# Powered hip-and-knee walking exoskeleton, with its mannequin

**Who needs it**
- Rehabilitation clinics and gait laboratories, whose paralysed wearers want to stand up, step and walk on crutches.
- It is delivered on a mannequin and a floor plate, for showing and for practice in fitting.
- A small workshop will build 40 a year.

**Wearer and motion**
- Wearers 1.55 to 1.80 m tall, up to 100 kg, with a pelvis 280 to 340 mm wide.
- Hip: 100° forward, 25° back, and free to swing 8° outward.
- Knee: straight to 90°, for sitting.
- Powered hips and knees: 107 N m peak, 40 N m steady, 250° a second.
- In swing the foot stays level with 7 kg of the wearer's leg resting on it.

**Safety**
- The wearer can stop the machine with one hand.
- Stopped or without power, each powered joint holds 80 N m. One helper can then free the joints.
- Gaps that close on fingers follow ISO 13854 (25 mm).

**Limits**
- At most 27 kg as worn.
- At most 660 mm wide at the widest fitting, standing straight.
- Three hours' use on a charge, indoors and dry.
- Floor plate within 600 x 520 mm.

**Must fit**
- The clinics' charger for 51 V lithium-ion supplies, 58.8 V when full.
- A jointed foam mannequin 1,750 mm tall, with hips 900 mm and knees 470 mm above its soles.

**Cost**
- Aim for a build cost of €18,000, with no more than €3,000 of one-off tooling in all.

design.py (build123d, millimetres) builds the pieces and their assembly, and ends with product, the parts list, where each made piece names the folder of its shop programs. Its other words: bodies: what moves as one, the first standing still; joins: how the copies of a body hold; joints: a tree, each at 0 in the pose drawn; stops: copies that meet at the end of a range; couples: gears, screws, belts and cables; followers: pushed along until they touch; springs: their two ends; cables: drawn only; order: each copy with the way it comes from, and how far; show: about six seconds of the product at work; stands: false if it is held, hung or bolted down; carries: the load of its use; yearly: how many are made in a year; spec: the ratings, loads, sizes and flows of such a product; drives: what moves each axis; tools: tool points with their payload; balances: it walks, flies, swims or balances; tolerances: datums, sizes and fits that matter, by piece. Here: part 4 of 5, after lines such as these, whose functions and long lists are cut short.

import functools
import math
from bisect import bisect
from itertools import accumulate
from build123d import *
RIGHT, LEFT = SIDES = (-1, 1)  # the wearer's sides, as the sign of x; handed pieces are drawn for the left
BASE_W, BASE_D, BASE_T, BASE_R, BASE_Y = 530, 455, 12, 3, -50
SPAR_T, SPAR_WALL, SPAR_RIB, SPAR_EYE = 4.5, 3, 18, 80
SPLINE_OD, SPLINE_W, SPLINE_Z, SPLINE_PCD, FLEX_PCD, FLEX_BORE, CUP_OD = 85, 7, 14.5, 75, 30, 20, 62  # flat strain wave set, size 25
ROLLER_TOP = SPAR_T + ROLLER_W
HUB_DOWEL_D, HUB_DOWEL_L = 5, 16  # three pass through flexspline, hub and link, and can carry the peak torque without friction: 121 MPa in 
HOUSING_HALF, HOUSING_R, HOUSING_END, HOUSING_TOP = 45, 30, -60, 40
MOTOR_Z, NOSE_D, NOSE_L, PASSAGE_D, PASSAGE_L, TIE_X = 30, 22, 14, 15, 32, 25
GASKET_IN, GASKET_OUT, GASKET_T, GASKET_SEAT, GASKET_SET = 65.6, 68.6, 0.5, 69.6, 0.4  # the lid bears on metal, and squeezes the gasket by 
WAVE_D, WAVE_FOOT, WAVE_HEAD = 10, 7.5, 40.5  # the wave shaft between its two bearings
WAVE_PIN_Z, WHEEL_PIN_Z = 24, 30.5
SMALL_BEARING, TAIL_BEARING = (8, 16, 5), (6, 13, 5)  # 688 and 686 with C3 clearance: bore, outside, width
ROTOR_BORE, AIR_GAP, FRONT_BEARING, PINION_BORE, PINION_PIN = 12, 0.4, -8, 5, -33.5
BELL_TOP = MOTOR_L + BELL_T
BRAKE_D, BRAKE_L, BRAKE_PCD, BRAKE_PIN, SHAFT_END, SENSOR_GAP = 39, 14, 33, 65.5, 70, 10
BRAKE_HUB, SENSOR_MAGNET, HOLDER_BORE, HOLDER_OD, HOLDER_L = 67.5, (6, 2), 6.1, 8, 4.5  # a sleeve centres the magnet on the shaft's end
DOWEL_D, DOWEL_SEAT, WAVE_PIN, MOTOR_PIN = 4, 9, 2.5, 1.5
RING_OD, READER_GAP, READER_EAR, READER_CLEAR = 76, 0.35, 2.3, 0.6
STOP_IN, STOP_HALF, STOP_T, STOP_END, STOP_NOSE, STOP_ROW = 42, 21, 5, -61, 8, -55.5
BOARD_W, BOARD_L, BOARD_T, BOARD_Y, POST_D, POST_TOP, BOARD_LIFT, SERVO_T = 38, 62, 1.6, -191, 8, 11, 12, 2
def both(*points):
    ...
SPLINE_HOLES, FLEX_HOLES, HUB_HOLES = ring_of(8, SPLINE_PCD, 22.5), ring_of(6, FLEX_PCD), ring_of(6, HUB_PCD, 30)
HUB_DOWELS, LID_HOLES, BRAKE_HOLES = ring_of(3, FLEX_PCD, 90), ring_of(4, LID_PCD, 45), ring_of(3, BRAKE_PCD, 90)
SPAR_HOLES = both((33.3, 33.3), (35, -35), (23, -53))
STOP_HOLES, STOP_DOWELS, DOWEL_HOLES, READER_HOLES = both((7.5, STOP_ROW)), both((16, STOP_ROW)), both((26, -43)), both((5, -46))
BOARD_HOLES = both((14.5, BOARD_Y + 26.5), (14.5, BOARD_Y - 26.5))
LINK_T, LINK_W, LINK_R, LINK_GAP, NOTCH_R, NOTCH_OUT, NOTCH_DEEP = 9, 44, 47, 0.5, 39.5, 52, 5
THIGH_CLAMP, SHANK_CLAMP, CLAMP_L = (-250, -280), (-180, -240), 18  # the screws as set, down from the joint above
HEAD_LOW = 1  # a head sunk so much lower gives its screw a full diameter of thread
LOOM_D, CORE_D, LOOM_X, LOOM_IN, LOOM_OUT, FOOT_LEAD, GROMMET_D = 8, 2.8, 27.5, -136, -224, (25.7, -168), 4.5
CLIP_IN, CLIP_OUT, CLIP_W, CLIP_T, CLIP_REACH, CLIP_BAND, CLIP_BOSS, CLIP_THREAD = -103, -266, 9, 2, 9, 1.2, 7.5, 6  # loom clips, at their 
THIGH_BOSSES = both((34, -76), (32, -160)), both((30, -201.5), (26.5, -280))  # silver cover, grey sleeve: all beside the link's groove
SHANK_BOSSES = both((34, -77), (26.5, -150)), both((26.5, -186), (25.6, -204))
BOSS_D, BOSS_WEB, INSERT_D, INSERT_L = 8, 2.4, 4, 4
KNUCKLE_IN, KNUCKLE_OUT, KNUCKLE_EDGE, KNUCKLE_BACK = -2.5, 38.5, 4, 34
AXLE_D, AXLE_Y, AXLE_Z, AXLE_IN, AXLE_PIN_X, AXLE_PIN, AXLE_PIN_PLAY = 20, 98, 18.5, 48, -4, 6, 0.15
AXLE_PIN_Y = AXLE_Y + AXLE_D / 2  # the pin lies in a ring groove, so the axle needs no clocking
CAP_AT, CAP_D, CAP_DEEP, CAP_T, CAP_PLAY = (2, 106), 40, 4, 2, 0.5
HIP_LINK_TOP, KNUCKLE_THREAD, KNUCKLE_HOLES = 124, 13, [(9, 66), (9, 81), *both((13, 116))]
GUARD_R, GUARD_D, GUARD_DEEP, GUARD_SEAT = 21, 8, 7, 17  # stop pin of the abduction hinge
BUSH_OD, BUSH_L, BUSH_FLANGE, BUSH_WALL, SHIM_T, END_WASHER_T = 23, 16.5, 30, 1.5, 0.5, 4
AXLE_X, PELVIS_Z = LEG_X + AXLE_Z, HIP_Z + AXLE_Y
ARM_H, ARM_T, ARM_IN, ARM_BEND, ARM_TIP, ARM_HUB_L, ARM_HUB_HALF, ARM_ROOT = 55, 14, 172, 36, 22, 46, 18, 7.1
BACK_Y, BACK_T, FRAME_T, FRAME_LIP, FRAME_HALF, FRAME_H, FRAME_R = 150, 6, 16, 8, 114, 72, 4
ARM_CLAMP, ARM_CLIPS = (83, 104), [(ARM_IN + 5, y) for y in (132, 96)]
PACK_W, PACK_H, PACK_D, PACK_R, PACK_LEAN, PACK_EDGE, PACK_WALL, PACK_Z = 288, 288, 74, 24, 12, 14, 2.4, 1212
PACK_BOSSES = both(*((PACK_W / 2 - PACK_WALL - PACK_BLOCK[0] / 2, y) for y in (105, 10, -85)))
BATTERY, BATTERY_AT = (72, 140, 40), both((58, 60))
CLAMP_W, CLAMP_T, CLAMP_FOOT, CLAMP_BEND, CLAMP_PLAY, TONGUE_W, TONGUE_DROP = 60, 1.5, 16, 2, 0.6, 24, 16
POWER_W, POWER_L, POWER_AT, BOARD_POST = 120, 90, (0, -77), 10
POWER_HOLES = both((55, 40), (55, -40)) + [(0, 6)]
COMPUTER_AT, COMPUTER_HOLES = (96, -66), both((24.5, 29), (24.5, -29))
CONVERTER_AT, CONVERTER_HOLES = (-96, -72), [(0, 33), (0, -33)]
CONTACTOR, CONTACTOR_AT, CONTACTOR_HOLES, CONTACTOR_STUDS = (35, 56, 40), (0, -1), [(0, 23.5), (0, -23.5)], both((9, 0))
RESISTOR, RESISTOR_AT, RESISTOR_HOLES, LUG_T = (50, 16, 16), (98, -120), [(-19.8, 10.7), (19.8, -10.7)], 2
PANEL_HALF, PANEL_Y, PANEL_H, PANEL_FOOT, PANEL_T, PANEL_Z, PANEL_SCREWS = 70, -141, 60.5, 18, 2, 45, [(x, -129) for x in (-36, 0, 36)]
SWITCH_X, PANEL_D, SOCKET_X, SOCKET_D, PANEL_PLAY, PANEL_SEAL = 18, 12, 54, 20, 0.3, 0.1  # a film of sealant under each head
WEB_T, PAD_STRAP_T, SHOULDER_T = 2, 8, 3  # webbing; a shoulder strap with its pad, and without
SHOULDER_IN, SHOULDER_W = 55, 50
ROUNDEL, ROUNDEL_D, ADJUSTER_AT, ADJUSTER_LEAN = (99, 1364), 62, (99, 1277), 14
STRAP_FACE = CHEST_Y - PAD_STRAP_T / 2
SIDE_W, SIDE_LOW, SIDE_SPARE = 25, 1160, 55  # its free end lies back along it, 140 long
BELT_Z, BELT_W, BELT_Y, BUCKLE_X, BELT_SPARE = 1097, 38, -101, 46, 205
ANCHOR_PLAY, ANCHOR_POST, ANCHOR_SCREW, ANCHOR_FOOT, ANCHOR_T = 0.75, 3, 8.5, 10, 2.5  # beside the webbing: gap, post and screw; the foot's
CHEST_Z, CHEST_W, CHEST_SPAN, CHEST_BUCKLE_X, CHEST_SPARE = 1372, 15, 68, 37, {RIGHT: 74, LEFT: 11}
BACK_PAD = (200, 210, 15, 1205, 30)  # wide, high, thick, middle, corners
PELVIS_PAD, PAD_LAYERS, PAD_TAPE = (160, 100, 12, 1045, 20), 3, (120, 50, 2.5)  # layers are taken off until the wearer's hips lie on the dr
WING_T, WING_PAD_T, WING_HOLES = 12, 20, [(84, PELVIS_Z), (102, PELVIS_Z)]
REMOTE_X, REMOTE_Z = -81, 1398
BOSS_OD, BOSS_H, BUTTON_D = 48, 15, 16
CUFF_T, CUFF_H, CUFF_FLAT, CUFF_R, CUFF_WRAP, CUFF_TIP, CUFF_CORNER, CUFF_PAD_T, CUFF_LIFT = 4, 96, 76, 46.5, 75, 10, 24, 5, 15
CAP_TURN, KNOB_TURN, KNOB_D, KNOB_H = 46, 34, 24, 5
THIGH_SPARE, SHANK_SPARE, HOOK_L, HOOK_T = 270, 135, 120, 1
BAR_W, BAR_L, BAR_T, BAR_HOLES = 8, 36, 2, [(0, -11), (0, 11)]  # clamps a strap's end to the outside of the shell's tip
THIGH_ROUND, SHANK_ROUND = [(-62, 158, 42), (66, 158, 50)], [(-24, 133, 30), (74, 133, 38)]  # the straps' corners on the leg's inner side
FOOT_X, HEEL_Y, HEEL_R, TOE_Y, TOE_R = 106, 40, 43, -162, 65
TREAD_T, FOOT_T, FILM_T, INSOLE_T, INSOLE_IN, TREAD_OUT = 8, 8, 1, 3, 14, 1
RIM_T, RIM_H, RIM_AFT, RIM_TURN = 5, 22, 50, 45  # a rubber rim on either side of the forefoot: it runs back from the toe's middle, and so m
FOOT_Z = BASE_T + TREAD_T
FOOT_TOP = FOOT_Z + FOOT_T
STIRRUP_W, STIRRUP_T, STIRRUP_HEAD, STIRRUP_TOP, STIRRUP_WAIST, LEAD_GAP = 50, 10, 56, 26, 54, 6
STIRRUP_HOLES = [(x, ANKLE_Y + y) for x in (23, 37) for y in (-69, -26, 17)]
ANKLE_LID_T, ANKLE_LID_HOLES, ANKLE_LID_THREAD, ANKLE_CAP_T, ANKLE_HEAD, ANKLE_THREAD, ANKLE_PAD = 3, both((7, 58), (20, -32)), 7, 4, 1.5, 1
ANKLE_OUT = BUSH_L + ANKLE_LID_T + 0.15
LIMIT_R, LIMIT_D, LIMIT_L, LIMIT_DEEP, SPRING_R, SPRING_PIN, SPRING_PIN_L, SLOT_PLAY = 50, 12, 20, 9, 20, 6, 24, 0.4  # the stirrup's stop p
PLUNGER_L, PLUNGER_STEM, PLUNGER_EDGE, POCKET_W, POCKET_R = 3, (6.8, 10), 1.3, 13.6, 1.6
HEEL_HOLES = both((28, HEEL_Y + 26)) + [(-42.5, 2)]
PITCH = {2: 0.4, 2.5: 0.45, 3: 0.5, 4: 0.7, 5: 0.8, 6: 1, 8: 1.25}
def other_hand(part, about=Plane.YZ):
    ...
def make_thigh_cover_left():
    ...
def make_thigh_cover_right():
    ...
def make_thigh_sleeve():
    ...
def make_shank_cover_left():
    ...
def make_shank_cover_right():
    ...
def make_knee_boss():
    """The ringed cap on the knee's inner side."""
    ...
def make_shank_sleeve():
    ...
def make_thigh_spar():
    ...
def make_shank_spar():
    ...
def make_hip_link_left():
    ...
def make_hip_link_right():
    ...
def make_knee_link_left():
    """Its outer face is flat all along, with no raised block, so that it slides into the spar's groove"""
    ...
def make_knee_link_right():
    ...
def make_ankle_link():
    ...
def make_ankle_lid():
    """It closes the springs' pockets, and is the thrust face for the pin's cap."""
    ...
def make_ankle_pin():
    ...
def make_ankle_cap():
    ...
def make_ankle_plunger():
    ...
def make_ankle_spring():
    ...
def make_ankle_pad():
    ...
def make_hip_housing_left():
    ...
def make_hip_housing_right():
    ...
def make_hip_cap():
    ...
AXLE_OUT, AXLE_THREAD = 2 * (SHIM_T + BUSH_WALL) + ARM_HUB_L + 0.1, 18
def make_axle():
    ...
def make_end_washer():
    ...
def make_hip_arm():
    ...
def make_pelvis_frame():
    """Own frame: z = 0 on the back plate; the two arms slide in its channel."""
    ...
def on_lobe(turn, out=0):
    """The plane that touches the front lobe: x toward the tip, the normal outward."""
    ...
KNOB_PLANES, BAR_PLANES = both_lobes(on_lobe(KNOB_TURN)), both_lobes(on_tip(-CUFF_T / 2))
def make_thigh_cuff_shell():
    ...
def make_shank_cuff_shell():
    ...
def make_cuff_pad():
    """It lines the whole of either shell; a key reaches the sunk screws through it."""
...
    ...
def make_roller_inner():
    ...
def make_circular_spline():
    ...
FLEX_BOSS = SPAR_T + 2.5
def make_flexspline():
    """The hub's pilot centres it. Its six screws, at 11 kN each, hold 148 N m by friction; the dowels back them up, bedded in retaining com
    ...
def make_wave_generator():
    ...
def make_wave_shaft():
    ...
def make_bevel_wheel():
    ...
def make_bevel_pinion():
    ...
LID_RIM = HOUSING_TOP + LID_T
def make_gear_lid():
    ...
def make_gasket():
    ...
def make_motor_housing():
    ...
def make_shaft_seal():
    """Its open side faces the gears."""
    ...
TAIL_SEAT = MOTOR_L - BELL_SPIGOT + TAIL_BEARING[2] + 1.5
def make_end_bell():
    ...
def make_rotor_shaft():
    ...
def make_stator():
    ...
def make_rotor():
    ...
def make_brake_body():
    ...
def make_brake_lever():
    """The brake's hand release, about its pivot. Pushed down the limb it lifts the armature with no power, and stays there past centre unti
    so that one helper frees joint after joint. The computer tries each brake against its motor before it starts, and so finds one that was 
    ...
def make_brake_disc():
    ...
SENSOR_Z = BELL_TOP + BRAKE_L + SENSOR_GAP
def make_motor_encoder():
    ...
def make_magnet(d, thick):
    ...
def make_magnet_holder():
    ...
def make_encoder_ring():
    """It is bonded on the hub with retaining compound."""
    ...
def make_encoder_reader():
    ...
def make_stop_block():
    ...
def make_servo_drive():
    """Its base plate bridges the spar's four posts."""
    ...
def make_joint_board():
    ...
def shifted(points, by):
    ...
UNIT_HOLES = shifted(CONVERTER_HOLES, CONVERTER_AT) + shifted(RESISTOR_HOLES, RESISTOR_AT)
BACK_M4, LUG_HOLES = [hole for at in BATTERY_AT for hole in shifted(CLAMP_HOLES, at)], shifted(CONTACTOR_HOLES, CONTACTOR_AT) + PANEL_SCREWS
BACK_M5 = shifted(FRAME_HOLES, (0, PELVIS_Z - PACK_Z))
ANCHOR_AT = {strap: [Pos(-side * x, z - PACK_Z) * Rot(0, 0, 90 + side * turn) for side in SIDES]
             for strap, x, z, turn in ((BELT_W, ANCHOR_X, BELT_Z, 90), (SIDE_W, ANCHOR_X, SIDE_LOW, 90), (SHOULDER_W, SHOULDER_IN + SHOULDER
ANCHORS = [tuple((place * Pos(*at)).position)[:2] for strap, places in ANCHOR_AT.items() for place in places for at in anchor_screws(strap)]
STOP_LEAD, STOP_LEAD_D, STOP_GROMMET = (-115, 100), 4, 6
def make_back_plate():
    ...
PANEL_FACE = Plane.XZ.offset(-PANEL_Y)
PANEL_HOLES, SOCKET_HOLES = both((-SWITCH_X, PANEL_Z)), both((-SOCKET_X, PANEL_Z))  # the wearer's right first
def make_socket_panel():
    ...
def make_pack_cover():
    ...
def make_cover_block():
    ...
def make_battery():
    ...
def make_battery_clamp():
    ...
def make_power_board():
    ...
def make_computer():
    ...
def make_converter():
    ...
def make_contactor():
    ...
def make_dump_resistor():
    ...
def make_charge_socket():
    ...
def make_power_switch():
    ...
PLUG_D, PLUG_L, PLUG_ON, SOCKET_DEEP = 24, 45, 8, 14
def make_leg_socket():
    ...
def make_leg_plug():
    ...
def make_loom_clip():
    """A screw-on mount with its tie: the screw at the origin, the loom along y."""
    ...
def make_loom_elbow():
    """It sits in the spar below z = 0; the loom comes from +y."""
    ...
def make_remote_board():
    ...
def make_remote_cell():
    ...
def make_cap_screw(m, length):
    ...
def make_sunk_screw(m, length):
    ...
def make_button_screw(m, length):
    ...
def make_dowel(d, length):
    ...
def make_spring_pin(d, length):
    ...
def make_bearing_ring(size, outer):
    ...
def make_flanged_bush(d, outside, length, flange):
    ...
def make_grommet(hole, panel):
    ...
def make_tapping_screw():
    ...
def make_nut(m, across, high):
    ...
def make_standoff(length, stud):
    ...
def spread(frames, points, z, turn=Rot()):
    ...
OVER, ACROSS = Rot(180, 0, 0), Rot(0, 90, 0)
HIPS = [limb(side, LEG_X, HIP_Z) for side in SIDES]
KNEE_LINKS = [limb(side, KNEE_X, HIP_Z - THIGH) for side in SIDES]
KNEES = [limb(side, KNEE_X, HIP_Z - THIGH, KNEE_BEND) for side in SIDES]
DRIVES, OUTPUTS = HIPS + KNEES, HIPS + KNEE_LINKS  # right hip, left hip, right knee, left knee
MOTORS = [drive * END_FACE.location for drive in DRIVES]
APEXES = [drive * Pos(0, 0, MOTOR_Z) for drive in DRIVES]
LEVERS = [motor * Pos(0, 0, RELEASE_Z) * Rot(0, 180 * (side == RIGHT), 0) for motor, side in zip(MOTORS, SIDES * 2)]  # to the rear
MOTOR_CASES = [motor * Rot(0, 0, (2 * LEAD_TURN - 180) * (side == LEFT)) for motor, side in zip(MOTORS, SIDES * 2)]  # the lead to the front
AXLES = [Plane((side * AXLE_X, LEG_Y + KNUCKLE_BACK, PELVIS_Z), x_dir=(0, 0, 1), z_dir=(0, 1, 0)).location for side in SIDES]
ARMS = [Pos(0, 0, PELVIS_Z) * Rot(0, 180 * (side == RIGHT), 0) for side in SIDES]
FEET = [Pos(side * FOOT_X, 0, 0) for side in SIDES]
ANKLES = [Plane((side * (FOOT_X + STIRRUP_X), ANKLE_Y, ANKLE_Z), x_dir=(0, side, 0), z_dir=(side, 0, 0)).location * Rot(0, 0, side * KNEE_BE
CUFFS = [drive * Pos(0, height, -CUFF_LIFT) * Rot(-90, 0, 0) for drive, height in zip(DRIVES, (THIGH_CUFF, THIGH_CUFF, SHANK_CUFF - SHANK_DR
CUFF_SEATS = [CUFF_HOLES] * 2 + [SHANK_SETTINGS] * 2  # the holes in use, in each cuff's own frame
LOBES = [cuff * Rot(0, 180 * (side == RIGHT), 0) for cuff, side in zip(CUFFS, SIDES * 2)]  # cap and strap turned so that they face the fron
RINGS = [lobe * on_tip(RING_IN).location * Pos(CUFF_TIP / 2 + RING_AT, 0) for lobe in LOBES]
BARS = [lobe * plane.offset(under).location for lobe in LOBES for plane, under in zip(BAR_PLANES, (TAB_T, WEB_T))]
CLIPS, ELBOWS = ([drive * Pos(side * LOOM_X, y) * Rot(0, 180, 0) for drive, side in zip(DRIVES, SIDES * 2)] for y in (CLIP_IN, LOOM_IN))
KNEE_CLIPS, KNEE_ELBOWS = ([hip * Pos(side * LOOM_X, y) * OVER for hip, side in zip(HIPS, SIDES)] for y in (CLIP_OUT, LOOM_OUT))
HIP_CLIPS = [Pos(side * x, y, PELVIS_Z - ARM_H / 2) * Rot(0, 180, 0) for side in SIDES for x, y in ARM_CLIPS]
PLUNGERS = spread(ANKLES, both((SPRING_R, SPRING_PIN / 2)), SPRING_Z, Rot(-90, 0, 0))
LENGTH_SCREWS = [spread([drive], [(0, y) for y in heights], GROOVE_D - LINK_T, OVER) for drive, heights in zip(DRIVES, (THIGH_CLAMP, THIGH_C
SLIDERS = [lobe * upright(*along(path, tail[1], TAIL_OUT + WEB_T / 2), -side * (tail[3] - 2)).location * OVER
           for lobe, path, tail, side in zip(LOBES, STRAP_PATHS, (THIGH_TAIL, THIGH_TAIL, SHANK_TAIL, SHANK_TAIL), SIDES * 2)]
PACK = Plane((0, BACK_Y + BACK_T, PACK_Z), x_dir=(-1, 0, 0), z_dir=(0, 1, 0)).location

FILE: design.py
PELVIS_FRAME = PACK * Pos(0, PELVIS_Z - PACK_Z)
REMOTE_AT = Plane((REMOTE_X, STRAP_FACE - HOLSTER_T, REMOTE_Z), x_dir=(0, 0, 1), z_dir=(0, -1, 0)).location


def front(x, y, z):
    """A place that faces the front: x to the wearer's left, y up."""
    return Pos(x, y, z) * Rot(90, 0, 0)


BUTTON_AT = front(ROUNDEL[0], STRAP_FACE, ROUNDEL[1])
PAD_STACK = [front(0, BACK_Y - k * (PELVIS_PAD[2] + PAD_TAPE[2]), PELVIS_PAD[3]) for k in range(PAD_LAYERS)]
COVER_HOLES = [(drive, bosses) for drive, bosses in zip(DRIVES, (THIGH_BOSSES, THIGH_BOSSES, SHANK_BOSSES, SHANK_BOSSES))]
SHOE_HOLES = [[(side * x, y) for x, y in HEEL_HOLES] for side in SIDES]
FOOT_BARS = [foot * Pos(side * x, y, FOOT_TOP + WEB_T) for foot, side in zip(FEET, SIDES) for x, y in SHOE_BARS]
BOARD_Z = POST_TOP + SERVO_T + BOARD_LIFT
PANEL_AT = PACK * PANEL_FACE.location
PANEL = [PANEL_AT * Pos(*at) for at in PANEL_HOLES + SOCKET_HOLES]  # charge socket, power switch, right leg, left leg
ADJUSTERS = [front(side * ADJUSTER_AT[0], STRAP_FACE, ADJUSTER_AT[1]) * Rot(0, 0, 90 + side * ADJUSTER_LEAN) for side in SIDES]
ANCHOR_SEATS = {strap: [PACK * place * Pos(0, 0, -BACK_T) * OVER for place in places] for strap, places in ANCHOR_AT.items()}
PACK_POSTS = shifted(POWER_HOLES, POWER_AT) + shifted(COMPUTER_HOLES, COMPUTER_AT)

if __name__ == "__main__":
    def many(piece, places):
        return [place * piece for place in places]

    assembly = Compound(children=[
        Pos(0, BASE_Y, 0) * make_base_plate(),  # Base plate-1

        PACK * make_back_plate(),  # Back plate-1
        PELVIS_FRAME * make_pelvis_frame(),  # Pelvis frame-1
        *many(make_sunk_screw(5, 20), spread([PACK], BACK_M5, -BACK_T, OVER)),  # Frame screw
        *many(make_battery(), spread([PACK], BATTERY_AT, 0)),  # Battery
        *many(make_battery_clamp(), spread([PACK], BATTERY_AT, 0)),  # Battery clamp
        *many(make_button_screw(4, 6), spread([PACK], BACK_M4, CLAMP_T)),  # Battery screw
        *many(make_standoff(BOARD_POST, BACK_T), spread([PACK], PACK_POSTS, 0)),  # Pack standoff
        PACK * Pos(*POWER_AT, BOARD_POST) * make_power_board(),  # Power board-1
        PACK * Pos(*COMPUTER_AT, BOARD_POST) * make_computer(),  # Computer-1
        PACK * Pos(*CONVERTER_AT) * make_converter(),  # Converter-1
        PACK * Pos(*CONTACTOR_AT) * make_contactor(),  # Contactor-1
        PACK * Pos(*RESISTOR_AT) * make_dump_resistor(),  # Dump resistor-1
        PACK * make_socket_panel(),  # Socket panel-1
        *many(make_button_screw(4, 8), spread([PACK], LUG_HOLES, LUG_T)),  # Lug screw
        *many(make_button_screw(3, 6), spread([PACK], PACK_POSTS, BOARD_POST + BOARD_T) + spread([PACK], UNIT_HOLES, LUG_T)),  # Pack board screw
        PACK * Pos(*STOP_LEAD, -BACK_T) * make_grommet(STOP_GROMMET, BACK_T),  # Pack grommet-1
        PACK * make_pack_cover(),  # Pack cover-1
        *many(make_cover_block(), [PACK * Pos(x, y) * Rot(0, 0, 180 * (x < 0)) for x, y in PACK_BOSSES]),  # Cover block
        *many(tube(3, INSERT_D, -INSERT_L, 0), spread([PACK], PACK_BOSSES, 0, OVER)),  # Pack insert
        *many(make_sunk_screw(3, 10), spread([PACK], PACK_BOSSES, -BACK_T, OVER)),  # Pack screw
        PANEL[0] * Pos(0, 0, PANEL_SEAL) * make_charge_socket(),  # Charge socket-1
        PANEL[1] * Pos(0, 0, PANEL_SEAL) * make_power_switch(),  # Power switch-1
        *many(make_leg_socket(), [place * Pos(0, 0, PANEL_SEAL) for place in PANEL[2:]]),  # Leg socket
        *many(make_leg_plug(), [place * Pos(0, 0, PANEL_SEAL + 2) for place in PANEL[2:]]),  # Leg plug
        *many(make_nut(PANEL_D, 15, 2.5), [place * Pos(0, 0, -PANEL_T) * OVER for place in PANEL[:2]]),  # Panel nut
        *many(make_nut(SOCKET_D, 24, 3), [place * Pos(0, 0, -PANEL_T) * OVER for place in PANEL[2:]]),  # Socket nut
        front(0, BACK_Y, BACK_PAD[3]) * make_back_pad(),  # Back pad-1
        *many(rounded_pad(*PAD_TAPE, 5), PAD_STACK),  # Pad tape
        *many(make_pelvis_pad(), [layer * Pos(0, 0, PAD_TAPE[2]) for layer in PAD_STACK]),  # Pelvis pad

        make_shoulder_strap_right(),  # Right shoulder strap-1
        make_shoulder_strap_left(),  # Left shoulder strap-1
        make_shoulder_pad_right(),  # Right shoulder pad-1
        make_shoulder_pad_left(),  # Left shoulder pad-1
        *many(make_anchor(BELT_W, WEB_T), ANCHOR_SEATS[BELT_W]),  # Belt anchor
        *many(make_anchor(SIDE_W, WEB_T), ANCHOR_SEATS[SIDE_W]),  # Side anchor
        *many(make_anchor(SHOULDER_W, SHOULDER_T), ANCHOR_SEATS[SHOULDER_W]),  # Shoulder anchor
        *many(make_button_screw(4, 8), spread([PACK], ANCHORS, -BACK_T - ANCHOR_T, OVER)),  # Anchor screw
        make_side_strap_right(),  # Right side strap-1
        make_side_strap_left(),  # Left side strap-1
        *many(make_adjuster(), ADJUSTERS),  # Adjuster
        *many(make_shoulder_tab(), [place * Rot(90, 0, 0) for place in ADJUSTERS]),  # Shoulder tab
        Pos(0, 0, CHEST_Z) * make_chest_strap_right(),  # Right chest strap-1
        Pos(0, 0, CHEST_Z) * make_chest_strap_left(),  # Left chest strap-1
        front(CHEST_BUCKLE_X, CHEST_BACK, CHEST_Z) * make_buckle_socket(CHEST_W),  # Chest buckle socket-1
        front(CHEST_BUCKLE_X, CHEST_BACK, CHEST_Z) * make_buckle_plug(CHEST_W),  # Chest buckle plug-1
        Pos(0, 0, BELT_Z) * make_belt_right(),  # Right belt-1
        Pos(0, 0, BELT_Z) * make_belt_left(),  # Left belt-1
        front(BUCKLE_X, BELT_Y + WEB_T / 2, BELT_Z) * make_buckle_socket(BELT_W),  # Belt buckle socket-1
        front(BUCKLE_X, BELT_Y + WEB_T / 2, BELT_Z) * make_buckle_plug(BELT_W),  # Belt buckle plug-1
        REMOTE_AT * make_holster(),  # Holster-1
        REMOTE_AT * Pos(*MAGNET_AT, -MAGNET_T) * make_magnet(MAGNET_D, MAGNET_T),  # Holster magnet-1
        REMOTE_AT * Pos(*MAGNET_AT) * make_magnet(MAGNET_D, MAGNET_T),  # Remote magnet-1
        REMOTE_AT * KEY_PLANE.location * make_key_film(),  # Key film-1
        REMOTE_AT * make_remote_case(),  # Remote case-1
        REMOTE_AT * make_remote_face(),  # Remote face-1
        REMOTE_AT * Pos(0, 0, REMOTE_ROOM[3]) * make_remote_board(),  # Remote board-1
        REMOTE_AT * Pos(REMOTE_CELL[0], 0, REMOTE_ROOM[3]) * make_remote_cell(),  # Remote cell-1
        *many(make_tapping_screw(), spread([REMOTE_AT], REMOTE_POSTS, 2, OVER)),  # Remote screw
        BUTTON_AT * make_button_boss(),  # Button boss-1
        BUTTON_AT * Pos(0, 0, BOSS_H) * make_stop_switch(),  # Stop switch-1
        BUTTON_AT * Pos(0, 0, BOSS_H) * make_stop_button(),  # Stop button-1
        BUTTON_AT * Pos(0, 0, BOSS_H - 2) * OVER * make_nut(BUTTON_D, 19, 2.5),  # Button nut-1

        *many(make_hip_arm(), ARMS),  # Hip arm
        *many(tube(8.4, 16, 0, 1.6), spread([PELVIS_FRAME], [(-side * x, 0) for side in SIDES for x in ARM_CLAMP], FRAME_T + ARM_T)),  # Arm washer
        *many(make_button_screw(8, 30), spread([PELVIS_FRAME], [(-side * x, 0) for side in SIDES for x in ARM_CLAMP], FRAME_T + ARM_T + 1.6)),  # Arm screw
        Plane.YZ.offset(-ARM_IN).location * make_hip_wing_right(),  # Right hip wing-1
        Plane.YZ.offset(ARM_IN).location * make_hip_wing_left(),  # Left hip wing-1
        *many(make_sunk_screw(5, 25), [Pos(side * (ARM_IN - WING_T), y, z) * Rot(0, -90 * side, 0) for side in SIDES for y, z in WING_HOLES]),  # Wing screw
        *many(make_hip_pad(), [Plane.YZ.offset(x).location for x in (WING_T - ARM_IN, ARM_IN - WING_T - WING_PAD_T)]),  # Hip pad
        *many(make_loom_clip(), HIP_CLIPS),  # Hip loom clip
        *many(make_sunk_screw(3, 6), [clip * Pos(0, 0, CLIP_T) for clip in HIP_CLIPS]),  # Hip clip screw
        *many(make_flanged_bush(AXLE_D, BUSH_OD, BUSH_L, BUSH_FLANGE), [place for axle in AXLES for place in (axle * Pos(0, 0, SHIM_T + BUSH_WALL) * OVER, axle * Pos(0, 0, SHIM_T + BUSH_WALL + ARM_HUB_L))]),  # Hip bush

        *many(make_dowel(GUARD_D, 24), spread(AXLES, [(-GUARD_R, 0)], -6)),  # Guard pin
        HIPS[0] * make_hip_housing_right(),  # Right hip housing-1
        HIPS[1] * make_hip_housing_left(),  # Left hip housing-1
        *many(make_axle(), AXLES),  # Axle
        *many(make_dowel(AXLE_PIN, 30), [hip * Pos(side * AXLE_PIN_X, AXLE_PIN_Y, AXLE_Z - 15) for hip, side in zip(HIPS, SIDES)]),  # Axle pin
        *many(make_hip_cap(), [hip * Pos(side * CAP_AT[0], CAP_AT[1], KNUCKLE_OUT - CAP_DEEP) for hip, side in zip(HIPS, SIDES)]),  # Hip cap
        *many(tube(AXLE_D, 28, 0, SHIM_T), [axle * Pos(0, 0, z) for axle in AXLES for z in (0, AXLE_OUT - SHIM_T - 0.05)]),  # Hip shim
        *many(make_end_washer(), [axle * Pos(0, 0, AXLE_OUT) for axle in AXLES]),  # End washer
        *many(make_button_screw(8, 20), [axle * Pos(0, 0, AXLE_OUT + END_WASHER_T) for axle in AXLES]),  # Axle screw
        HIPS[0] * make_hip_link_right(),  # Right hip link-1
        HIPS[1] * make_hip_link_left(),  # Left hip link-1
        *many(make_sunk_screw(6, 20), [hip * Pos(side * x, y, -LINK_GAP - LINK_T) * OVER for hip, side in zip(HIPS, SIDES) for x, y in KNUCKLE_HOLES]),  # Knuckle screw

        *many(make_drive_housing(), DRIVES),  # Drive housing
        *many(make_circular_spline(), DRIVES),  # Circular spline
        *many(make_cap_screw(3, 10), spread(DRIVES, SPLINE_HOLES, SPLINE_Z + 3.2, OVER)),  # Spline screw
        *many(make_spacer_ring(), [drive * Pos(0, 0, ROLLER_TOP) for drive in DRIVES]),  # Spacer ring
        *many(make_roller_outer(), DRIVES),  # Output bearing outer
        *many(make_roller_inner(), OUTPUTS),  # Output bearing inner
        *many(make_output_hub(), OUTPUTS),  # Output hub
        *many(make_dowel(HUB_DOWEL_D, HUB_DOWEL_L), spread(OUTPUTS, HUB_DOWELS, FLEX_BOSS + 0.5, OVER)),  # Hub dowel
        *many(make_flexspline(), OUTPUTS),  # Flexspline
        *many(make_cap_screw(5, 8), spread(OUTPUTS, FLEX_HOLES, FLEX_BOSS)),  # Flexspline screw
        *many(make_encoder_ring(), OUTPUTS),  # Encoder ring
        *many(make_hub_spacer(), [place * Pos(0, 0, -LINK_GAP) for place in OUTPUTS]),  # Hub spacer
        *many(make_sunk_screw(5, 14), spread(OUTPUTS, HUB_HOLES, -LINK_GAP - LINK_T, OVER)),  # Hub screw
        *many(make_bearing_ring(SMALL_BEARING, True), [place * Pos(0, 0, WAVE_FOOT - SMALL_BEARING[2]) for place in OUTPUTS]),  # Hub bearing outer
        *many(make_bearing_ring(SMALL_BEARING, False), [place * Pos(0, 0, WAVE_FOOT - SMALL_BEARING[2]) for place in DRIVES]),  # Hub bearing inner
        *many(make_wave_shaft(), DRIVES),  # Wave shaft
        *many(make_wave_generator(), DRIVES),  # Wave generator
        *many(make_bevel_wheel(), APEXES),  # Bevel wheel
        *many(make_spring_pin(WAVE_PIN, 16), [drive * Pos(0, 0, z) * ACROSS for drive in DRIVES for z in (WAVE_PIN_Z, WHEEL_PIN_Z)]),  # Wave pin
        *many(make_bearing_ring(SMALL_BEARING, True), [drive * Pos(0, 0, WAVE_HEAD) for drive in DRIVES]),  # Lid bearing outer
        *many(make_bearing_ring(SMALL_BEARING, False), [drive * Pos(0, 0, WAVE_HEAD) for drive in DRIVES]),  # Lid bearing inner
        *many(make_gasket(), [drive * Pos(0, 0, HOUSING_TOP - GASKET_SET) for drive in DRIVES]),  # Gasket
        *many(make_gear_lid(), DRIVES),  # Gear lid
        *many(make_button_screw(2.5, 8), spread(DRIVES, LID_HOLES, LID_RIM)),  # Lid screw
        *many(make_motor_housing(), MOTOR_CASES),  # Motor housing
        *many(make_shaft_seal(), [motor * Pos(0, 0, -NOSE_L) for motor in MOTORS]),  # Shaft seal
        *many(make_stator(), MOTORS),  # Stator
        *many(make_rotor(), MOTORS),  # Rotor
        *many(make_rotor_shaft(), MOTORS),  # Rotor shaft
        *many(make_bevel_pinion(), [motor * Pos(0, 0, HOUSING_END) for motor in MOTORS]),  # Bevel pinion
        *many(make_spring_pin(MOTOR_PIN, 8), [motor * Pos(0, 0, z) * ACROSS for motor in MOTORS for z in (PINION_PIN, BRAKE_PIN)]),  # Motor pin
        *many(make_bearing_ring(SMALL_BEARING, True), [motor * Pos(0, 0, FRONT_BEARING) for motor in MOTORS]),  # Nose bearing outer
        *many(make_bearing_ring(SMALL_BEARING, False), [motor * Pos(0, 0, FRONT_BEARING) for motor in MOTORS]),  # Nose bearing inner
        *many(make_bearing_ring(TAIL_BEARING, True), [motor * Pos(0, 0, TAIL_SEAT - TAIL_BEARING[2]) for motor in MOTORS]),  # Tail bearing outer
        *many(make_bearing_ring(TAIL_BEARING, False), [motor * Pos(0, 0, TAIL_SEAT - TAIL_BEARING[2]) for motor in MOTORS]),  # Tail bearing inner
        *many(make_end_bell(), MOTORS),  # End bell
        *many(make_cap_screw(4, 60), spread(MOTORS, TIE_HOLES, BELL_TOP)),  # Tie screw
        *many(make_brake_body(), MOTORS),  # Brake body
        *many(make_brake_disc(), MOTORS),  # Brake disc
        *many(make_brake_lever(), LEVERS),  # Brake lever
        *many(make_magnet_holder(), [motor * Pos(0, 0, BRAKE_HUB) for motor in MOTORS]),  # Magnet holder
        *many(make_magnet(*SENSOR_MAGNET), [motor * Pos(0, 0, SHAFT_END) for motor in MOTORS]),  # Encoder magnet
        *many(tube(2.7, 5, 0, SENSOR_GAP), spread(MOTORS, BRAKE_HOLES, BELL_TOP + BRAKE_L)),  # Encoder spacer
        *many(make_motor_encoder(), MOTORS),  # Motor encoder
        *many(make_cap_screw(2.5, 30), spread(MOTORS, BRAKE_HOLES, SENSOR_Z + BOARD_T)),  # Brake screw
        *many(make_dowel(DOWEL_D, 12), spread(DRIVES, DOWEL_HOLES, 0.5)),  # Spar dowel
        *many(make_sunk_screw(4, 12), spread(DRIVES, SPAR_HOLES, 0, OVER)),  # Spar screw
        *many(make_encoder_reader(), DRIVES),  # Encoder reader
        *many(make_cap_screw(2, 6), spread(DRIVES, READER_HOLES, SPAR_T - READER_EAR, OVER)),  # Reader screw
        *many(make_dowel(DOWEL_D, 10), spread(DRIVES, STOP_DOWELS, SPAR_T, OVER)),  # Stop dowel
        *many(make_stop_block(), [drive * Pos(0, 0, -STOP_T) for drive in DRIVES]),  # Stop block
        *many(make_sunk_screw(4, 16), spread(DRIVES, STOP_HOLES, -STOP_T, OVER)),  # Stop screw
        *many(make_servo_drive(), DRIVES),  # Servo drive
        *many(make_standoff(BOARD_LIFT, 6), spread(DRIVES, BOARD_HOLES, POST_TOP + SERVO_T)),  # Joint standoff
        *many(make_joint_board(), [drive * Pos(0, BOARD_Y, BOARD_Z) for drive in DRIVES]),  # Joint board
        *many(make_button_screw(3, 6), spread(DRIVES, BOARD_HOLES, BOARD_Z + BOARD_T)),  # Joint board screw

        *many(make_thigh_spar(), HIPS),  # Thigh spar
        HIPS[0] * make_thigh_cover_right(),  # Right thigh cover-1
        HIPS[1] * make_thigh_cover_left(),  # Left thigh cover-1
        *many(make_thigh_sleeve(), HIPS),  # Thigh sleeve
        KNEE_LINKS[0] * make_knee_link_right(),  # Right knee link-1
        KNEE_LINKS[1] * make_knee_link_left(),  # Left knee link-1
        *many(make_knee_boss(), [link * Pos(0, 0, -LINK_GAP - LINK_T) * OVER for link in KNEE_LINKS]),  # Knee boss
        *many(make_sunk_screw(6, CLAMP_L), LENGTH_SCREWS[0] + LENGTH_SCREWS[1]),  # Thigh clamp screw
        *many(make_loom_elbow(), ELBOWS),  # Loom grommet
        *many(make_loom_elbow(), KNEE_ELBOWS),  # Knee loom grommet
        *many(make_loom_clip(), CLIPS),  # Loom clip
        *many(make_loom_clip(), KNEE_CLIPS),  # Knee loom clip
        *many(make_sunk_screw(3, 6), [clip * Pos(0, 0, CLIP_T) for clip in CLIPS]),  # Clip screw
        *many(make_sunk_screw(3, 6), [clip * Pos(0, 0, CLIP_T) for clip in KNEE_CLIPS]),  # Knee clip screw
        *many(make_shank_spar(), KNEES),  # Shank spar
        KNEES[0] * make_shank_cover_right(),  # Right shank cover-1
        KNEES[1] * make_shank_cover_left(),  # Left shank cover-1
        *many(make_shank_sleeve(), KNEES),  # Shank sleeve
        *many(tube(3, INSERT_D, -INSERT_L, 0), [drive * Pos(x, y, SPAR_T) * OVER for drive, bosses in COVER_HOLES for x, y in bosses[0] + bosses[1]]),  # Cover insert
        *many(make_sunk_screw(3, 8), [drive * Pos(x, y) * OVER for drive, bosses in COVER_HOLES for x, y in bosses[0] + bosses[1]]),  # Cover screw
        *many(make_grommet(GROMMET_D, SPAR_T), [knee * Pos(side * FOOT_LEAD[0], FOOT_LEAD[1]) for knee, side in zip(KNEES, SIDES)]),  # Spar grommet
        *many(make_ankle_link(), KNEES),  # Ankle link
        *many(make_sunk_screw(6, CLAMP_L), LENGTH_SCREWS[2] + LENGTH_SCREWS[3]),  # Shank clamp screw

        *many(make_thigh_cuff_shell(), CUFFS[:2]),  # Thigh cuff shell
        *many(make_shank_cuff_shell(), CUFFS[2:]),  # Shank cuff shell
        *many(tube(4.3, 8, 0, CUFF_LIFT), [cuff * Pos(x, 0, z) * Rot(90, 0, 0) for cuff, holes in zip(CUFFS, CUFF_SEATS) for x, z in holes]),  # Cuff spacer
        *many(make_sunk_screw(4, 25), [cuff * Pos(x, CUFF_T, z) * Rot(-90, 0, 0) for cuff, holes in zip(CUFFS, CUFF_SEATS) for x, z in holes]),  # Cuff screw
        *many(make_cuff_pad(), CUFFS),  # Cuff pad
        *many(make_cuff_cap(), LOBES),  # Cuff cap
        *many(make_cuff_knob(), [lobe * on_lobe(KNOB_TURN, KNOB_SEAT).location for lobe in LOBES]),  # Cuff knob
        *many(make_strap_tab(), LOBES),  # Strap tab
        *many(make_strap_bar(), BARS + FOOT_BARS),  # Strap bar
        *many(make_sunk_screw(3, 10), spread(BARS[::2], BAR_HOLES, BAR_T)),  # Tab screw
        *many(make_sunk_screw(3, 8), spread(BARS[1::2], BAR_HOLES, BAR_T)),  # Bar screw
        *many(make_thigh_strap(), LOBES[:2]),  # Thigh strap
        *many(make_shank_strap(), LOBES[2:]),  # Shank strap
        *many(make_hook_tape(THIGH_ROUND, THIGH_SPARE), LOBES[:2]),  # Thigh hook tape
        *many(make_hook_tape(SHANK_ROUND, SHANK_SPARE), LOBES[2:]),  # Shank hook tape
        *many(make_strap_ring(), RINGS),  # Strap ring
        LOBES[0] * make_thigh_tail_right(),  # Right thigh tail-1
        LOBES[1] * make_thigh_tail_left(),  # Left thigh tail-1
        LOBES[2] * make_shank_tail_right(),  # Right shank tail-1
        LOBES[3] * make_shank_tail_left(),  # Left shank tail-1
        *many(make_strap_slider(), SLIDERS),  # Strap slider

        *many(make_flanged_bush(AXLE_D, BUSH_OD, BUSH_L, BUSH_FLANGE), [ankle * Pos(0, 0, BUSH_WALL) * OVER for ankle in ANKLES]),  # Ankle bush
        *many(make_ankle_plunger(), PLUNGERS),  # Ankle plunger
        *many(make_ankle_spring(), [plunger * Pos(0, 0, PLUNGER_L) for plunger in PLUNGERS]),  # Ankle spring
        *many(make_ankle_lid(), [ankle * Pos(0, 0, BUSH_L) for ankle in ANKLES]),  # Ankle lid
        *many(make_sunk_screw(3, 8), spread(ANKLES, ANKLE_LID_HOLES, BUSH_L + ANKLE_LID_T)),  # Ankle lid screw
        *many(make_ankle_pin(), ANKLES),  # Ankle pin
        *many(make_ankle_cap(), [ankle * Pos(0, 0, ANKLE_OUT) for ankle in ANKLES]),  # Ankle cap
        *many(make_sunk_screw(5, 12), [ankle * Pos(0, 0, ANKLE_OUT + ANKLE_CAP_T) for ankle in ANKLES]),  # Ankle screw
        *many(make_dowel(SPRING_PIN, SPRING_PIN_L), spread(ANKLES, both((SPRING_R, 0)), -STIRRUP_T)),  # Plunger pin
        *many(make_dowel(LIMIT_D, LIMIT_L), spread(ANKLES, [(0, -LIMIT_R)], -STIRRUP_T)),  # Ankle stop pin
        *many(make_ankle_pad(), [ankle * Pos(0, 0, -STIRRUP_T) * OVER for ankle in ANKLES]),  # Ankle pad
        FEET[0] * make_stirrup_right(),  # Right stirrup-1
        FEET[1] * make_stirrup_left(),  # Left stirrup-1
        *many(make_sunk_screw(5, 12), [foot * Pos(side * x, y, FLANGE_Z + HEAD_LOW) * OVER for foot, side in zip(FEET, SIDES) for x, y in STIRRUP_HOLES]),  # Stirrup screw
        FEET[0] * make_foot_plate_right(),  # Right foot plate-1
        FEET[1] * make_foot_plate_left(),  # Left foot plate-1
        *many(make_tread(), [FEET[0] * Pos(0, 0, FOOT_Z) * Rot(0, 180, 0), FEET[1] * Pos(0, 0, BASE_T)]),  # Tread
        *many(make_toe(), [foot * Pos(0, 0, FOOT_Z) for foot in FEET]),  # Toe
        *many(make_sole_rim(), [foot * Pos(0, TOE_Y, FOOT_Z + RIM_H / 2) * Rot(0, turn, 0) for foot in FEET for turn in (0, 180)]),  # Sole rim
        *many(make_sensor_film(), [foot * Pos(0, 0, FOOT_TOP) for foot in FEET]),  # Sensor film
        *many(make_insole(), [foot * Pos(0, 0, FOOT_TOP + FILM_T) for foot in FEET]),  # Insole
        FEET[0] * Pos(0, 0, FOOT_TOP) * make_heel_cup_right(),  # Right heel cup-1
        FEET[1] * Pos(0, 0, FOOT_TOP) * make_heel_cup_left(),  # Left heel cup-1
        FEET[0] * Pos(0, 0, FOOT_TOP) * make_instep_band_right(),  # Right instep band-1
        FEET[1] * Pos(0, 0, FOOT_TOP) * make_instep_band_left(),  # Left instep band-1
        FEET[0] * Pos(0, 0, FOOT_TOP) * make_instep_tongue_right(),  # Right instep tongue-1
        FEET[1] * Pos(0, 0, FOOT_TOP) * make_instep_tongue_left(),  # Left instep tongue-1
        *many(make_instep_hook_tape(), [foot * Pos(0, 0, FOOT_TOP) * INSTEP.location * Rot(0, 180 * (side == RIGHT), 0) for foot, side in zip(FEET, SIDES)]),  # Instep hook tape
        *many(make_sunk_screw(3, 10), spread(FOOT_BARS, BAR_HOLES, BAR_T)),  # Instep screw
        FEET[0] * Pos(0, 0, FOOT_TOP) * make_instep_hoop_right(),  # Right instep hoop-1
        FEET[1] * Pos(0, 0, FOOT_TOP) * make_instep_hoop_left(),  # Left instep hoop-1
        *many(tube(3, INSERT_D, -INSERT_L, 0), [foot * Pos(x, y, FOOT_TOP) * OVER for foot, holes in zip(FEET, SHOE_HOLES) for x, y in holes]),  # Shoe insert
        *many(make_sunk_screw(3, 12), [foot * Pos(x, y, FOOT_Z) * OVER for foot, holes in zip(FEET, SHOE_HOLES) for x, y in holes]),  # Shoe screw

        make_dummy_head(),  # Mannequin head-1
        make_dummy_torso(),  # Mannequin torso-1
        make_dummy_pelvis(),  # Mannequin pelvis-1
        other_hand(make_dummy_upper_arm()),  # Mannequin right upper arm-1
        make_dummy_upper_arm(),  # Mannequin left upper arm-1
        other_hand(make_dummy_forearm()),  # Mannequin right forearm-1
        make_dummy_forearm(),  # Mannequin left forearm-1
        other_hand(make_dummy_hand()),  # Mannequin right hand-1
        make_dummy_hand(),  # Mannequin left hand-1
        other_hand(make_dummy_thigh()),  # Mannequin right thigh-1
        make_dummy_thigh(),  # Mannequin left thigh-1
        other_hand(make_dummy_shank()),  # Mannequin right shank-1
        make_dummy_shank(),  # Mannequin left shank-1
        *many(make_dummy_foot(), FEET),  # Mannequin foot
    ])


# ================================================================ product
HAND = {RIGHT: "right", LEFT: "left"}
SILVER, GREY, BLACK, DARK = "#c3c4c8 paint", "#77777a paint", "#1d1e20 anodised", "#18191b plastic"


def made(name, material, finish, **more):
    return {name: {"folder": name.lower().replace(" ", "_"), "material": material, "finish": finish, **more}}


def bought(names, what, material=None, finish=None, grams=None, **more):
    given = {key: value for key, value in (("material", material), ("finish", finish), ("grams", grams)) if value}
    return {name: {"bought": what, **given, **more} for name in names.split(", ")}


def thread(m, z0, z1, male=False):
    return {"male": male, "d": m, "pitch": PITCH.get(m, 1), "from": [0, 0, z0], "to": [0, 0, z1]}


def standoff(name, length, stud):
    return bought(name, f"hexagon standoff M3 x {length}, male-female", "brass", "nickel", 2.5, threads=[thread(3, 0, -stud, True), thread(3, length, length - 7)])


def dummy(part, grams, unit="upper body"):
    return bought(f"Mannequin {part}", f"jointed foam mannequin 1750 mm, {unit}", "foam", "#ecebe4 plastic", grams, prop=True)


AL7075, AL6061, AL5052, STEEL = "aluminium 7075-T6", "aluminium 6061-T6", "aluminium 5052-H32", "alloy steel 42CrMo4"
WAVE_SET = "strain wave reducer, flat cup component set 25, 100 to 1, 47 N m rated, 110 N m peak"
MOTOR_KIT = "frameless brushless motor 36 x 25, 48 V, 0.22 N m rated, 0.55 N m peak, 14400 rpm"
ROLLER = "crossed roller bearing 70 x 86 x 8, sealed, 9.8 kN static"
BRAKE = "spring-applied brake 0.32 N m with latching hand release, 24 V 7 W, 39 x 14, 15000 rpm"
STOP_SWITCH = "low-profile stop push button 16 mm, latching, 2 NC, 60 V 3 A"
# Screws are class 10.9, those in the strain wave gear 12.9. Every metal thread but the covers' takes medium threadlocker; the screws of the three settings have a reusable locking patch.
PIECES = {
    **made("Base plate", "acrylic", "#ecebe4 plastic"), **made("Back plate", AL7075, GREY), **made("Pelvis frame", AL6061, BLACK), **made("Battery clamp", AL5052, "aluminium"),
    **made("Power board", "FR4", "green"), **made("Joint board", "FR4", "green"), **made("Pack cover", "ABS", "#97989c paint"), **made("Cover block", "ABS", "black plastic"), **made("Back pad", "foam", DARK),
    **made("Holster", "resin", SILVER), **made("Remote case", "resin", "#3a3b3f paint"), **made("Remote face", "resin", SILVER), **made("Button boss", "resin", SILVER),
    **made("Hip arm", AL7075, "#4a4b4e anodised"), **made("Hip pad", "foam", DARK), **made("Axle", STEEL, "steel"), **made("Hip cap", AL5052, BLACK), **made("End washer", "stainless steel 303", "stainless steel"),
    **made("Drive housing", AL7075, "aluminium"), **made("Spacer ring", "stainless steel 304", "stainless steel"), **made("Output hub", STEEL, "steel"), **made("Wave shaft", STEEL, "steel"),
    **made("Gasket", "rubber NBR", "black rubber"), **made("Gear lid", AL6061, "aluminium"), **made("Motor housing", AL6061, "aluminium"), **made("Rotor shaft", STEEL, "steel"), **made("End bell", AL7075, "aluminium"),
    **made("Stop block", "stainless steel 304", "stainless steel"), **made("Magnet holder", AL6061, "aluminium"), **made("Socket panel", AL5052, BLACK), **made("Pelvis pad", "foam", DARK),
    **made("Thigh spar", AL7075, BLACK), **made("Shank spar", AL7075, BLACK), **made("Ankle link", AL7075, BLACK), **made("Hub spacer", "stainless steel 304", "stainless steel"),
    **made("Shoulder tab", "fabric", DARK), **made("Knee boss", AL6061, GREY), **made("Thigh sleeve", "PETG", "#8d8d90 paint"), **made("Shank sleeve", "PETG", GREY),
    **made("Thigh cuff shell", AL7075, SILVER), **made("Shank cuff shell", AL7075, SILVER), **made("Cuff pad", "foam", DARK), **made("Cuff cap", "resin", SILVER), **made("Cuff knob", AL6061, GREY, threads=[thread(4, -KNOB_RELIEF, -KNOB_STEM, True)]),
    **made("Thigh strap", "fabric", DARK), **made("Shank strap", "fabric", DARK), **made("Strap tab", "fabric", DARK), **made("Strap bar", "stainless steel 304", "stainless steel"),
    **made("Ankle spring", "spring steel", "oiled spring steel"), **made("Ankle plunger", STEEL, "steel"), **made("Ankle pin", STEEL, "steel"), **made("Ankle cap", AL7075, BLACK), **made("Ankle lid", "acetal (POM)", "black plastic"),
    **made("Ankle pad", "foam", DARK), **made("Tread", "rubber", "black rubber"), **made("Insole", "rubber", "black rubber"), **made("Toe", "rubber", "black rubber"), **made("Sole rim", "rubber", "black rubber"),
    **{name: entry for hand in ("Right", "Left") for piece, material, finish in (
        ("shoulder strap", "fabric", "#26272b plastic"), ("shoulder pad", "foam", DARK), ("thigh tail", "fabric", DARK), ("shank tail", "fabric", DARK), ("instep hoop", "fabric", "#c3c4c8 plastic"),
        ("instep band", "fabric", "#26272b plastic"), ("instep tongue", "fabric", DARK),
        ("side strap", "fabric", DARK), ("chest strap", "fabric", DARK), ("belt", "fabric", DARK), ("hip wing", "PETG", SILVER), ("hip housing", AL7075, GREY), ("thigh cover", "PETG", SILVER), ("shank cover", "PETG", SILVER),
        ("hip link", AL7075, BLACK), ("knee link", AL7075, BLACK), ("foot plate", AL7075, BLACK), ("stirrup", AL7075, BLACK), ("heel cup", "PETG", "#26272b paint")) for name, entry in made(f"{hand} {piece}", material, finish).items()},
    **bought("Circular spline", WAVE_SET, "steel", "steel", 120), **bought("Flexspline", WAVE_SET, "steel", "steel", 40), **bought("Wave generator", WAVE_SET, "steel", "steel", 100),
    **bought("Stator", MOTOR_KIT, "laminated steel and copper", "copper", 125), **bought("Rotor", MOTOR_KIT, "steel ring with magnets", "nickel", 45),
    **bought("Output bearing outer, Output bearing inner", ROLLER, "bearing steel", "ground steel", 55),
    **bought("Brake body", BRAKE, "steel", "zinc steel", 85), **bought("Brake disc", BRAKE, "steel", "blackened steel", 10), **bought("Brake lever", BRAKE, "steel", "blackened steel", 6),
    **bought("Bevel wheel", "bevel gear, module 0.8, 48 teeth, Zerol, case-hardened and ground", "hardened steel", "blackened steel", 38),
    **bought("Bevel pinion", "bevel pinion, module 0.8, 16 teeth, Zerol, case-hardened and ground", "hardened steel", "blackened steel", 7),
    **bought("Hub bearing outer, Hub bearing inner, Lid bearing outer, Lid bearing inner, Nose bearing outer, Nose bearing inner", "BEARING 688"), **bought("Tail bearing outer, Tail bearing inner", "BEARING 686"),
    **bought("Encoder ring", "magnetic encoder ring 76 x 70 x 4, absolute track", "steel", "blackened steel", 21), **bought("Encoder reader", "magnetic encoder reader, absolute 17 bit, 5 V supply, SPI with 3.3 V signals", "FR4", "green", 2),
    **bought("Motor encoder", "on-axis magnetic encoder module 14 bit, 5 V", "FR4", "green", 5), **bought("Encoder magnet", "disc magnet 6 x 2, NdFeB N35SH, diametrically magnetised", "NdFeB", "nickel", 0.4),
    **bought("Servo drive", "brushless servo drive 100 V, 10 A rated, 20 A peak", "aluminium", "blue paint", 48),
    **bought("Battery", "lithium-ion battery 25.55 V 5.7 Ah, 35 A, 70 A peak, with fuse, protection and thermistor", "cells in shrink sleeve", "blue plastic", 760),
    **bought("Computer", "gait computer 24 V 5 W with inertial sensor, analogue inputs, a 3.3 V output, CAN and radio", "FR4", "green", 60), **bought("Converter", "DC-DC converter 51 V to 24 V, 60 W", "aluminium", "aluminium", 95),
    **bought("Contactor", "sealed DC contactor 100 V 80 A, coil 24 V 3 W", "pa6", "black plastic", 130), **bought("Dump resistor", "aluminium-housed braking resistor 6.8 ohm, size HS50, for pulses of 1 kJ", "aluminium", "aluminium", 32),
    **bought("Charge socket", "DC panel socket 12 mm, 60 V 5 A", "brass", "nickel", 9, threads=[thread(PANEL_D, 0, -10, True)]),
    **bought("Power switch", "panel push button 12 mm, latching, 60 V 2 A", "stainless steel 304", "stainless steel", 10, threads=[thread(PANEL_D, 0, -10, True)]),
    **bought("Leg socket", "keyed circular connector M20, 2 + 4 pins, panel, 80 V 40 A", "brass", "nickel", 30, threads=[thread(SOCKET_D, 0, -10, True), thread(SOCKET_D, 2, 2 + PLUG_ON, True)]),
    **bought("Leg plug", "keyed cable plug M20, 2 + 4 contacts, 80 V 40 A", "pa6", "black plastic", 28, threads=[thread(SOCKET_D, 0, PLUG_ON + 0.5)]),
    **bought("Loom clip, Knee loom clip, Hip loom clip", "screw-on cable tie mount with its tie, 8 mm cable, M3", "pa6", "black plastic", 0.5),
    **bought("Loom grommet, Knee loom grommet", "right-angle grommet for 8 mm cable and a 9 mm hole", "rubber", "black rubber", 1),

    **bought("Stop switch", STOP_SWITCH, "brass", "chrome", 6, threads=[thread(BUTTON_D, 0, -9, True)]), **bought("Stop button", STOP_SWITCH, "pa6", "#b0202a plastic", 1),
    **bought("Key film", "capacitive key film, four keys, self-adhesive", "PET", "amber plastic", 0.3), **bought("Holster magnet, Remote magnet", "MAGNET 10x2"),
    **bought("Remote board", "radio remote module 3.7 V with USB-C charger", "FR4", "green", 6), **bought("Remote cell", "lithium pouch cell 502030, 3.7 V, 0.25 Ah, with protection", "foil pouch", "aluminium", 6),
    **bought("Sensor film", "insole film with four force sensors, 5 V", "PET", DARK, 18),
    **bought("Belt buckle socket, Belt buckle plug", "flat belt buckle for 38 mm webbing, side release", "pom", "black plastic", 6),
    **bought("Chest buckle socket, Chest buckle plug", "flat sternum buckle for 15 mm webbing, side release", "pom", "black plastic", 1.5),
    **bought("Adjuster", "aluminium ladder lock for 25 mm webbing, 1 kN", AL7075, "aluminium", 11), **bought("Strap ring", "welded rectangular ring for 38 mm webbing, 4 mm wire", "stainless steel 304", "stainless steel", 11),
    **bought("Strap slider", "slider for 25 mm webbing", "pom", SILVER, 2), **bought("Thigh hook tape", "sew-on hook tape 38 x 122", "fabric", DARK, 1.5), **bought("Shank hook tape", "sew-on hook tape 38 x 121", "fabric", DARK, 1.5),
    **bought("Pad tape", "self-adhesive hook-and-loop tape 50 x 120, a pair", "fabric", DARK, 5), **bought("Instep hook tape", "sew-on hook tape 50 x 101", "fabric", DARK, 1.7),
    **bought("Spar grommet", "long grommet for a 4.5 mm hole in a 4.5 mm wall", "rubber", "black rubber", 0.2), **bought("Pack grommet", "long grommet for a 6 mm hole in a 6 mm wall", "rubber", "black rubber", 0.2),
    **bought("Remote screw", "TAPPING 2.2x9.5"), **bought("Anchor screw, Lug screw", "ISO7380 M4x8"),
    **{name: entry for piece, strap, grams in (("Belt", BELT_W, 11), ("Side", SIDE_W, 9), ("Shoulder", SHOULDER_W, 26))
       for name, entry in bought(f"{piece} anchor", f"footman loop for {strap} mm webbing, two M4 holes", "stainless steel 316", "stainless steel", grams).items()},
    **bought("Panel nut", "thin nut M12 x 1", "brass", "nickel", 1.5, threads=[thread(PANEL_D, 0, 2.5)]), **bought("Button nut", "thin nut M16 x 1", "brass", "nickel", 2.5, threads=[thread(BUTTON_D, 0, 2.5)]),
    **bought("Socket nut", "thin nut M20 x 1", "brass", "nickel", 4.5, threads=[thread(SOCKET_D, 0, 3)]),
    **bought("Hip bush, Ankle bush", "flanged composite bush 20 x 23 x 16.5, flange 30", "steel with PTFE lining", "tin-plated steel", 16),
    **bought("Shaft seal", "radial shaft seal 8 x 14 x 4, FKM", "rubber FKM", "black rubber", 1), **bought("Hip shim", "shim ring 20 x 28 x 0.5, steel, DIN 988", "steel", "steel", 1.2),
    **bought("Plunger pin", "hardened dowel pin 6 m6 x 24, steel, ISO 8734", "hardened steel, 60 HRC", "ground steel", 5.3),
    **bought("Ankle stop pin", "hardened dowel pin 12 m6 x 20, steel, ISO 8734", "hardened steel, 60 HRC", "ground steel", 17.5),
    **bought("Ankle screw", "ISO10642 M5x12", finish="blackened steel"), **bought("Stirrup screw", "ISO10642 M5x12"), **bought("Shoe screw", "ISO10642 M3x12"),
    **bought("Wave pin", "slotted spring pin ISO 8752 2.5 x 16", "spring steel", "oiled spring steel", 0.4, flexible=True),
    **bought("Motor pin", "slotted spring pin ISO 8752 1.5 x 8", "spring steel", "oiled spring steel", 0.1, flexible=True),
    **bought("Guard pin", "hardened dowel pin 8 m6 x 24, steel, ISO 8734", "hardened steel, 60 HRC", "ground steel", 9.5),
    **bought("Stop dowel", "hardened dowel pin 4 m6 x 10, steel, ISO 8734", "hardened steel, 60 HRC", "ground steel", 1), **bought("Axle pin", "ISO2338 6x30"), **bought("Spar dowel", "ISO2338 4x12"),
    **bought("Hub dowel", "hardened dowel pin 5 m6 x 16, steel, ISO 8734", "hardened steel, 60 HRC", "ground steel", 2.5),
    **bought("Pack insert, Cover insert, Shoe insert", "INSERT M3x4"), **standoff("Pack standoff", BOARD_POST, BACK_T), **standoff("Joint standoff", BOARD_LIFT, 6),
    **bought("Cuff spacer", "aluminium round spacer M4 x 15, plain, outside 8", "aluminium", BLACK, 1.5), **bought("Encoder spacer", "aluminium round spacer M2.5 x 10, plain, outside 5", "aluminium", "aluminium", 0.4),
    **bought("Arm washer", "ISO7089 M8"), **bought("Arm screw", "ISO7380 M8x30"), **bought("Axle screw", "ISO7380 M8x20"), **bought("Frame screw", "ISO10642 M5x20"), **bought("Battery screw", "ISO7380 M4x6"),
    **bought("Pack board screw, Joint board screw", "ISO7380 M3x6"), **bought("Lid screw", "ISO7380 M2.5x8"), **bought("Thigh clamp screw, Shank clamp screw", "ISO10642 M6x18", finish="blackened steel"),
    **bought("Clip screw, Knee clip screw, Hip clip screw", "ISO10642 M3x6", finish="blackened steel"),
    **bought("Cover screw, Bar screw, Ankle lid screw", "ISO10642 M3x8", finish="blackened steel"), **bought("Pack screw, Instep screw, Tab screw", "ISO10642 M3x10"), **bought("Spar screw", "ISO10642 M4x12", finish="blackened steel"),
    **bought("Stop screw", "ISO10642 M4x16", finish="blackened steel"), **bought("Cuff screw", "ISO10642 M4x25"), **bought("Hub screw", "ISO10642 M5x14", finish="blackened steel"),
    **bought("Wing screw", "ISO10642 M5x25"), **bought("Knuckle screw", "ISO10642 M6x20", finish="blackened steel"),
    **bought("Reader screw", "ISO4762 M2x6"), **bought("Brake screw", "ISO4762 M2.5x30"), **bought("Spline screw", "ISO4762 M3x10"), **bought("Tie screw", "ISO4762 M4x60"), **bought("Flexspline screw", "ISO4762 M5x8"),
    **dummy("head", 350), **dummy("torso", 2000), **dummy("pelvis", 500), **dummy("foot", 100, "foot"),
    **{name: entry for hand in HAND.values() for part, grams in (("upper arm", 150), ("forearm", 90), ("hand", 30)) for name, entry in dummy(f"{hand} {part}", grams).items()},
    **{name: entry for hand in HAND.values() for part, grams in (("thigh", 520), ("shank", 240)) for name, entry in dummy(f"{hand} {part}", grams, f"{hand} {part}").items()},
}
PIECES["Thigh cuff shell"]["threads"] = PIECES["Shank cuff shell"]["threads"] = [{"male": False, "d": 4, "pitch": PITCH[4], "from": list(plane.origin), "to": list(plane.offset(-CUFF_T).origin)} for plane in KNOB_PLANES]

PER_PLACE = {"Spline screw": 8, "Flexspline screw": 6, "Hub screw": 6, "Hub dowel": 3, "Wave pin": 2, "Lid screw": 4, "Motor pin": 2, "Tie screw": 2, "Encoder spacer": 3, "Brake screw": 3, "Spar dowel": 2, "Spar screw": 6,
             "Reader screw": 2, "Stop screw": 2, "Stop dowel": 2, "Joint standoff": 4, "Joint board screw": 4, "Cover insert": 8, "Cover screw": 8,
             "Cuff spacer": 4, "Cuff screw": 4, "Strap bar": 2, "Tab screw": 2, "Bar screw": 2, "Arm washer": 2, "Arm screw": 2, "Wing screw": 2, "Hip loom clip": 2, "Hip clip screw": 2,
             "Hip bush": 2, "Hip shim": 2, "Knuckle screw": 4, "Thigh clamp screw": 2, "Shank clamp screw": 2, "Ankle spring": 2, "Ankle plunger": 2, "Plunger pin": 2, "Ankle lid screw": 4,
             "Stirrup screw": 6, "Shoe insert": 3, "Shoe screw": 3, "Instep screw": 4, "Sole rim": 2, "Leg socket": 2, "Leg plug": 2, "Socket nut": 2, "Lug screw": 5, "Pad tape": PAD_LAYERS, "Pelvis pad": PAD_LAYERS,
             "Frame screw": 8, "Battery": 2, "Battery clamp": 2, "Battery screw": 4, "Pack standoff": 9, "Pack board screw": 13, "Cover block": 6, "Pack insert": 6, "Pack screw": 6, "Adjuster": 2,
             "Belt anchor": 2, "Side anchor": 2, "Shoulder anchor": 2, "Anchor screw": 12, "Panel nut": 2, "Remote screw": 2}


def of(names, place=0):
    """The copies of these pieces at one drive or side; {} stands for that side's own piece."""
    hand = HAND[SIDES[place % 2]]
    return [copy for name in names.split(", ") for copy in (
        [name.format(hand.capitalize() if name[0] == "{" else hand) + "-1"] if "{" in name else [f"{name}-{place * PER_PLACE.get(name, 1) + k + 1}" for k in range(PER_PLACE.get(name, 1))])]


def point(frame, x, y, z):
    return [round(v, 3) for v in (frame * Pos(x, y, z)).position]


def way(frame, x, y, z):
    return [round(v, 5) for v in ((frame * Pos(x, y, z)).position - frame.position).normalized()]


def put(copies, heading=None, travel=60):
    return {"put": copies, **({"from": heading, "travel": travel} if heading else {})}


def tied(copies):
    return [{"put": [copy], "in_place": "tied"} for copy in copies]


def group(name, *steps):
    return {"group": name, "steps": list(steps)}


CASE = ("Drive housing, Circular spline, Spline screw, Spacer ring, Output bearing outer, Lid bearing outer, Gasket, Gear lid, Lid screw, Motor housing, Stator, Nose bearing outer, Tail bearing outer, End bell, Tie screw, "
        "Brake body, Encoder spacer, Motor encoder, Brake screw, Spar dowel, Spar screw, Encoder reader, Reader screw, Stop dowel, Stop block, Stop screw, Servo drive, Joint standoff, Joint board, Joint board screw, Cover insert, "
        "Cover screw, Cuff spacer, Cuff screw, Cuff pad, Cuff cap, Cuff knob, Strap tab, Strap bar, Tab screw, Bar screw, Strap ring, Strap slider, Loom clip, Clip screw, Loom grommet, Shaft seal")
OUTPUT = "Output bearing inner, Output hub, Hub dowel, Flexspline, Flexspline screw, Encoder ring, Hub spacer, Hub screw, Hub bearing outer"
WAVE = "Wave shaft, Wave generator, Bevel wheel, Wave pin, Hub bearing inner, Lid bearing inner"
SPINDLE = "Rotor, Rotor shaft, Bevel pinion, Motor pin, Nose bearing inner, Tail bearing inner, Brake disc, Magnet holder, Encoder magnet"
UPPER_DUMMY = of("Mannequin head, Mannequin torso, Mannequin pelvis") + [copy for k in (0, 1) for copy in of("Mannequin {} upper arm, Mannequin {} forearm, Mannequin {} hand", k)]
HARNESS = [copy for k in (0, 1) for copy in of("{} shoulder strap, {} shoulder pad, Shoulder tab, {} side strap, {} chest strap, {} belt", k)]
PAD_PILE = [copy for layer in zip(of("Pad tape"), of("Pelvis pad")) for copy in layer]
UP, DOWN, FORE, AFT = [0, 0, 1], [0, 0, -1], [0, -1, 0], [0, 1, 0]
SCREW_OUT = 360 * (CLAMP_L + 1) / PITCH[6]
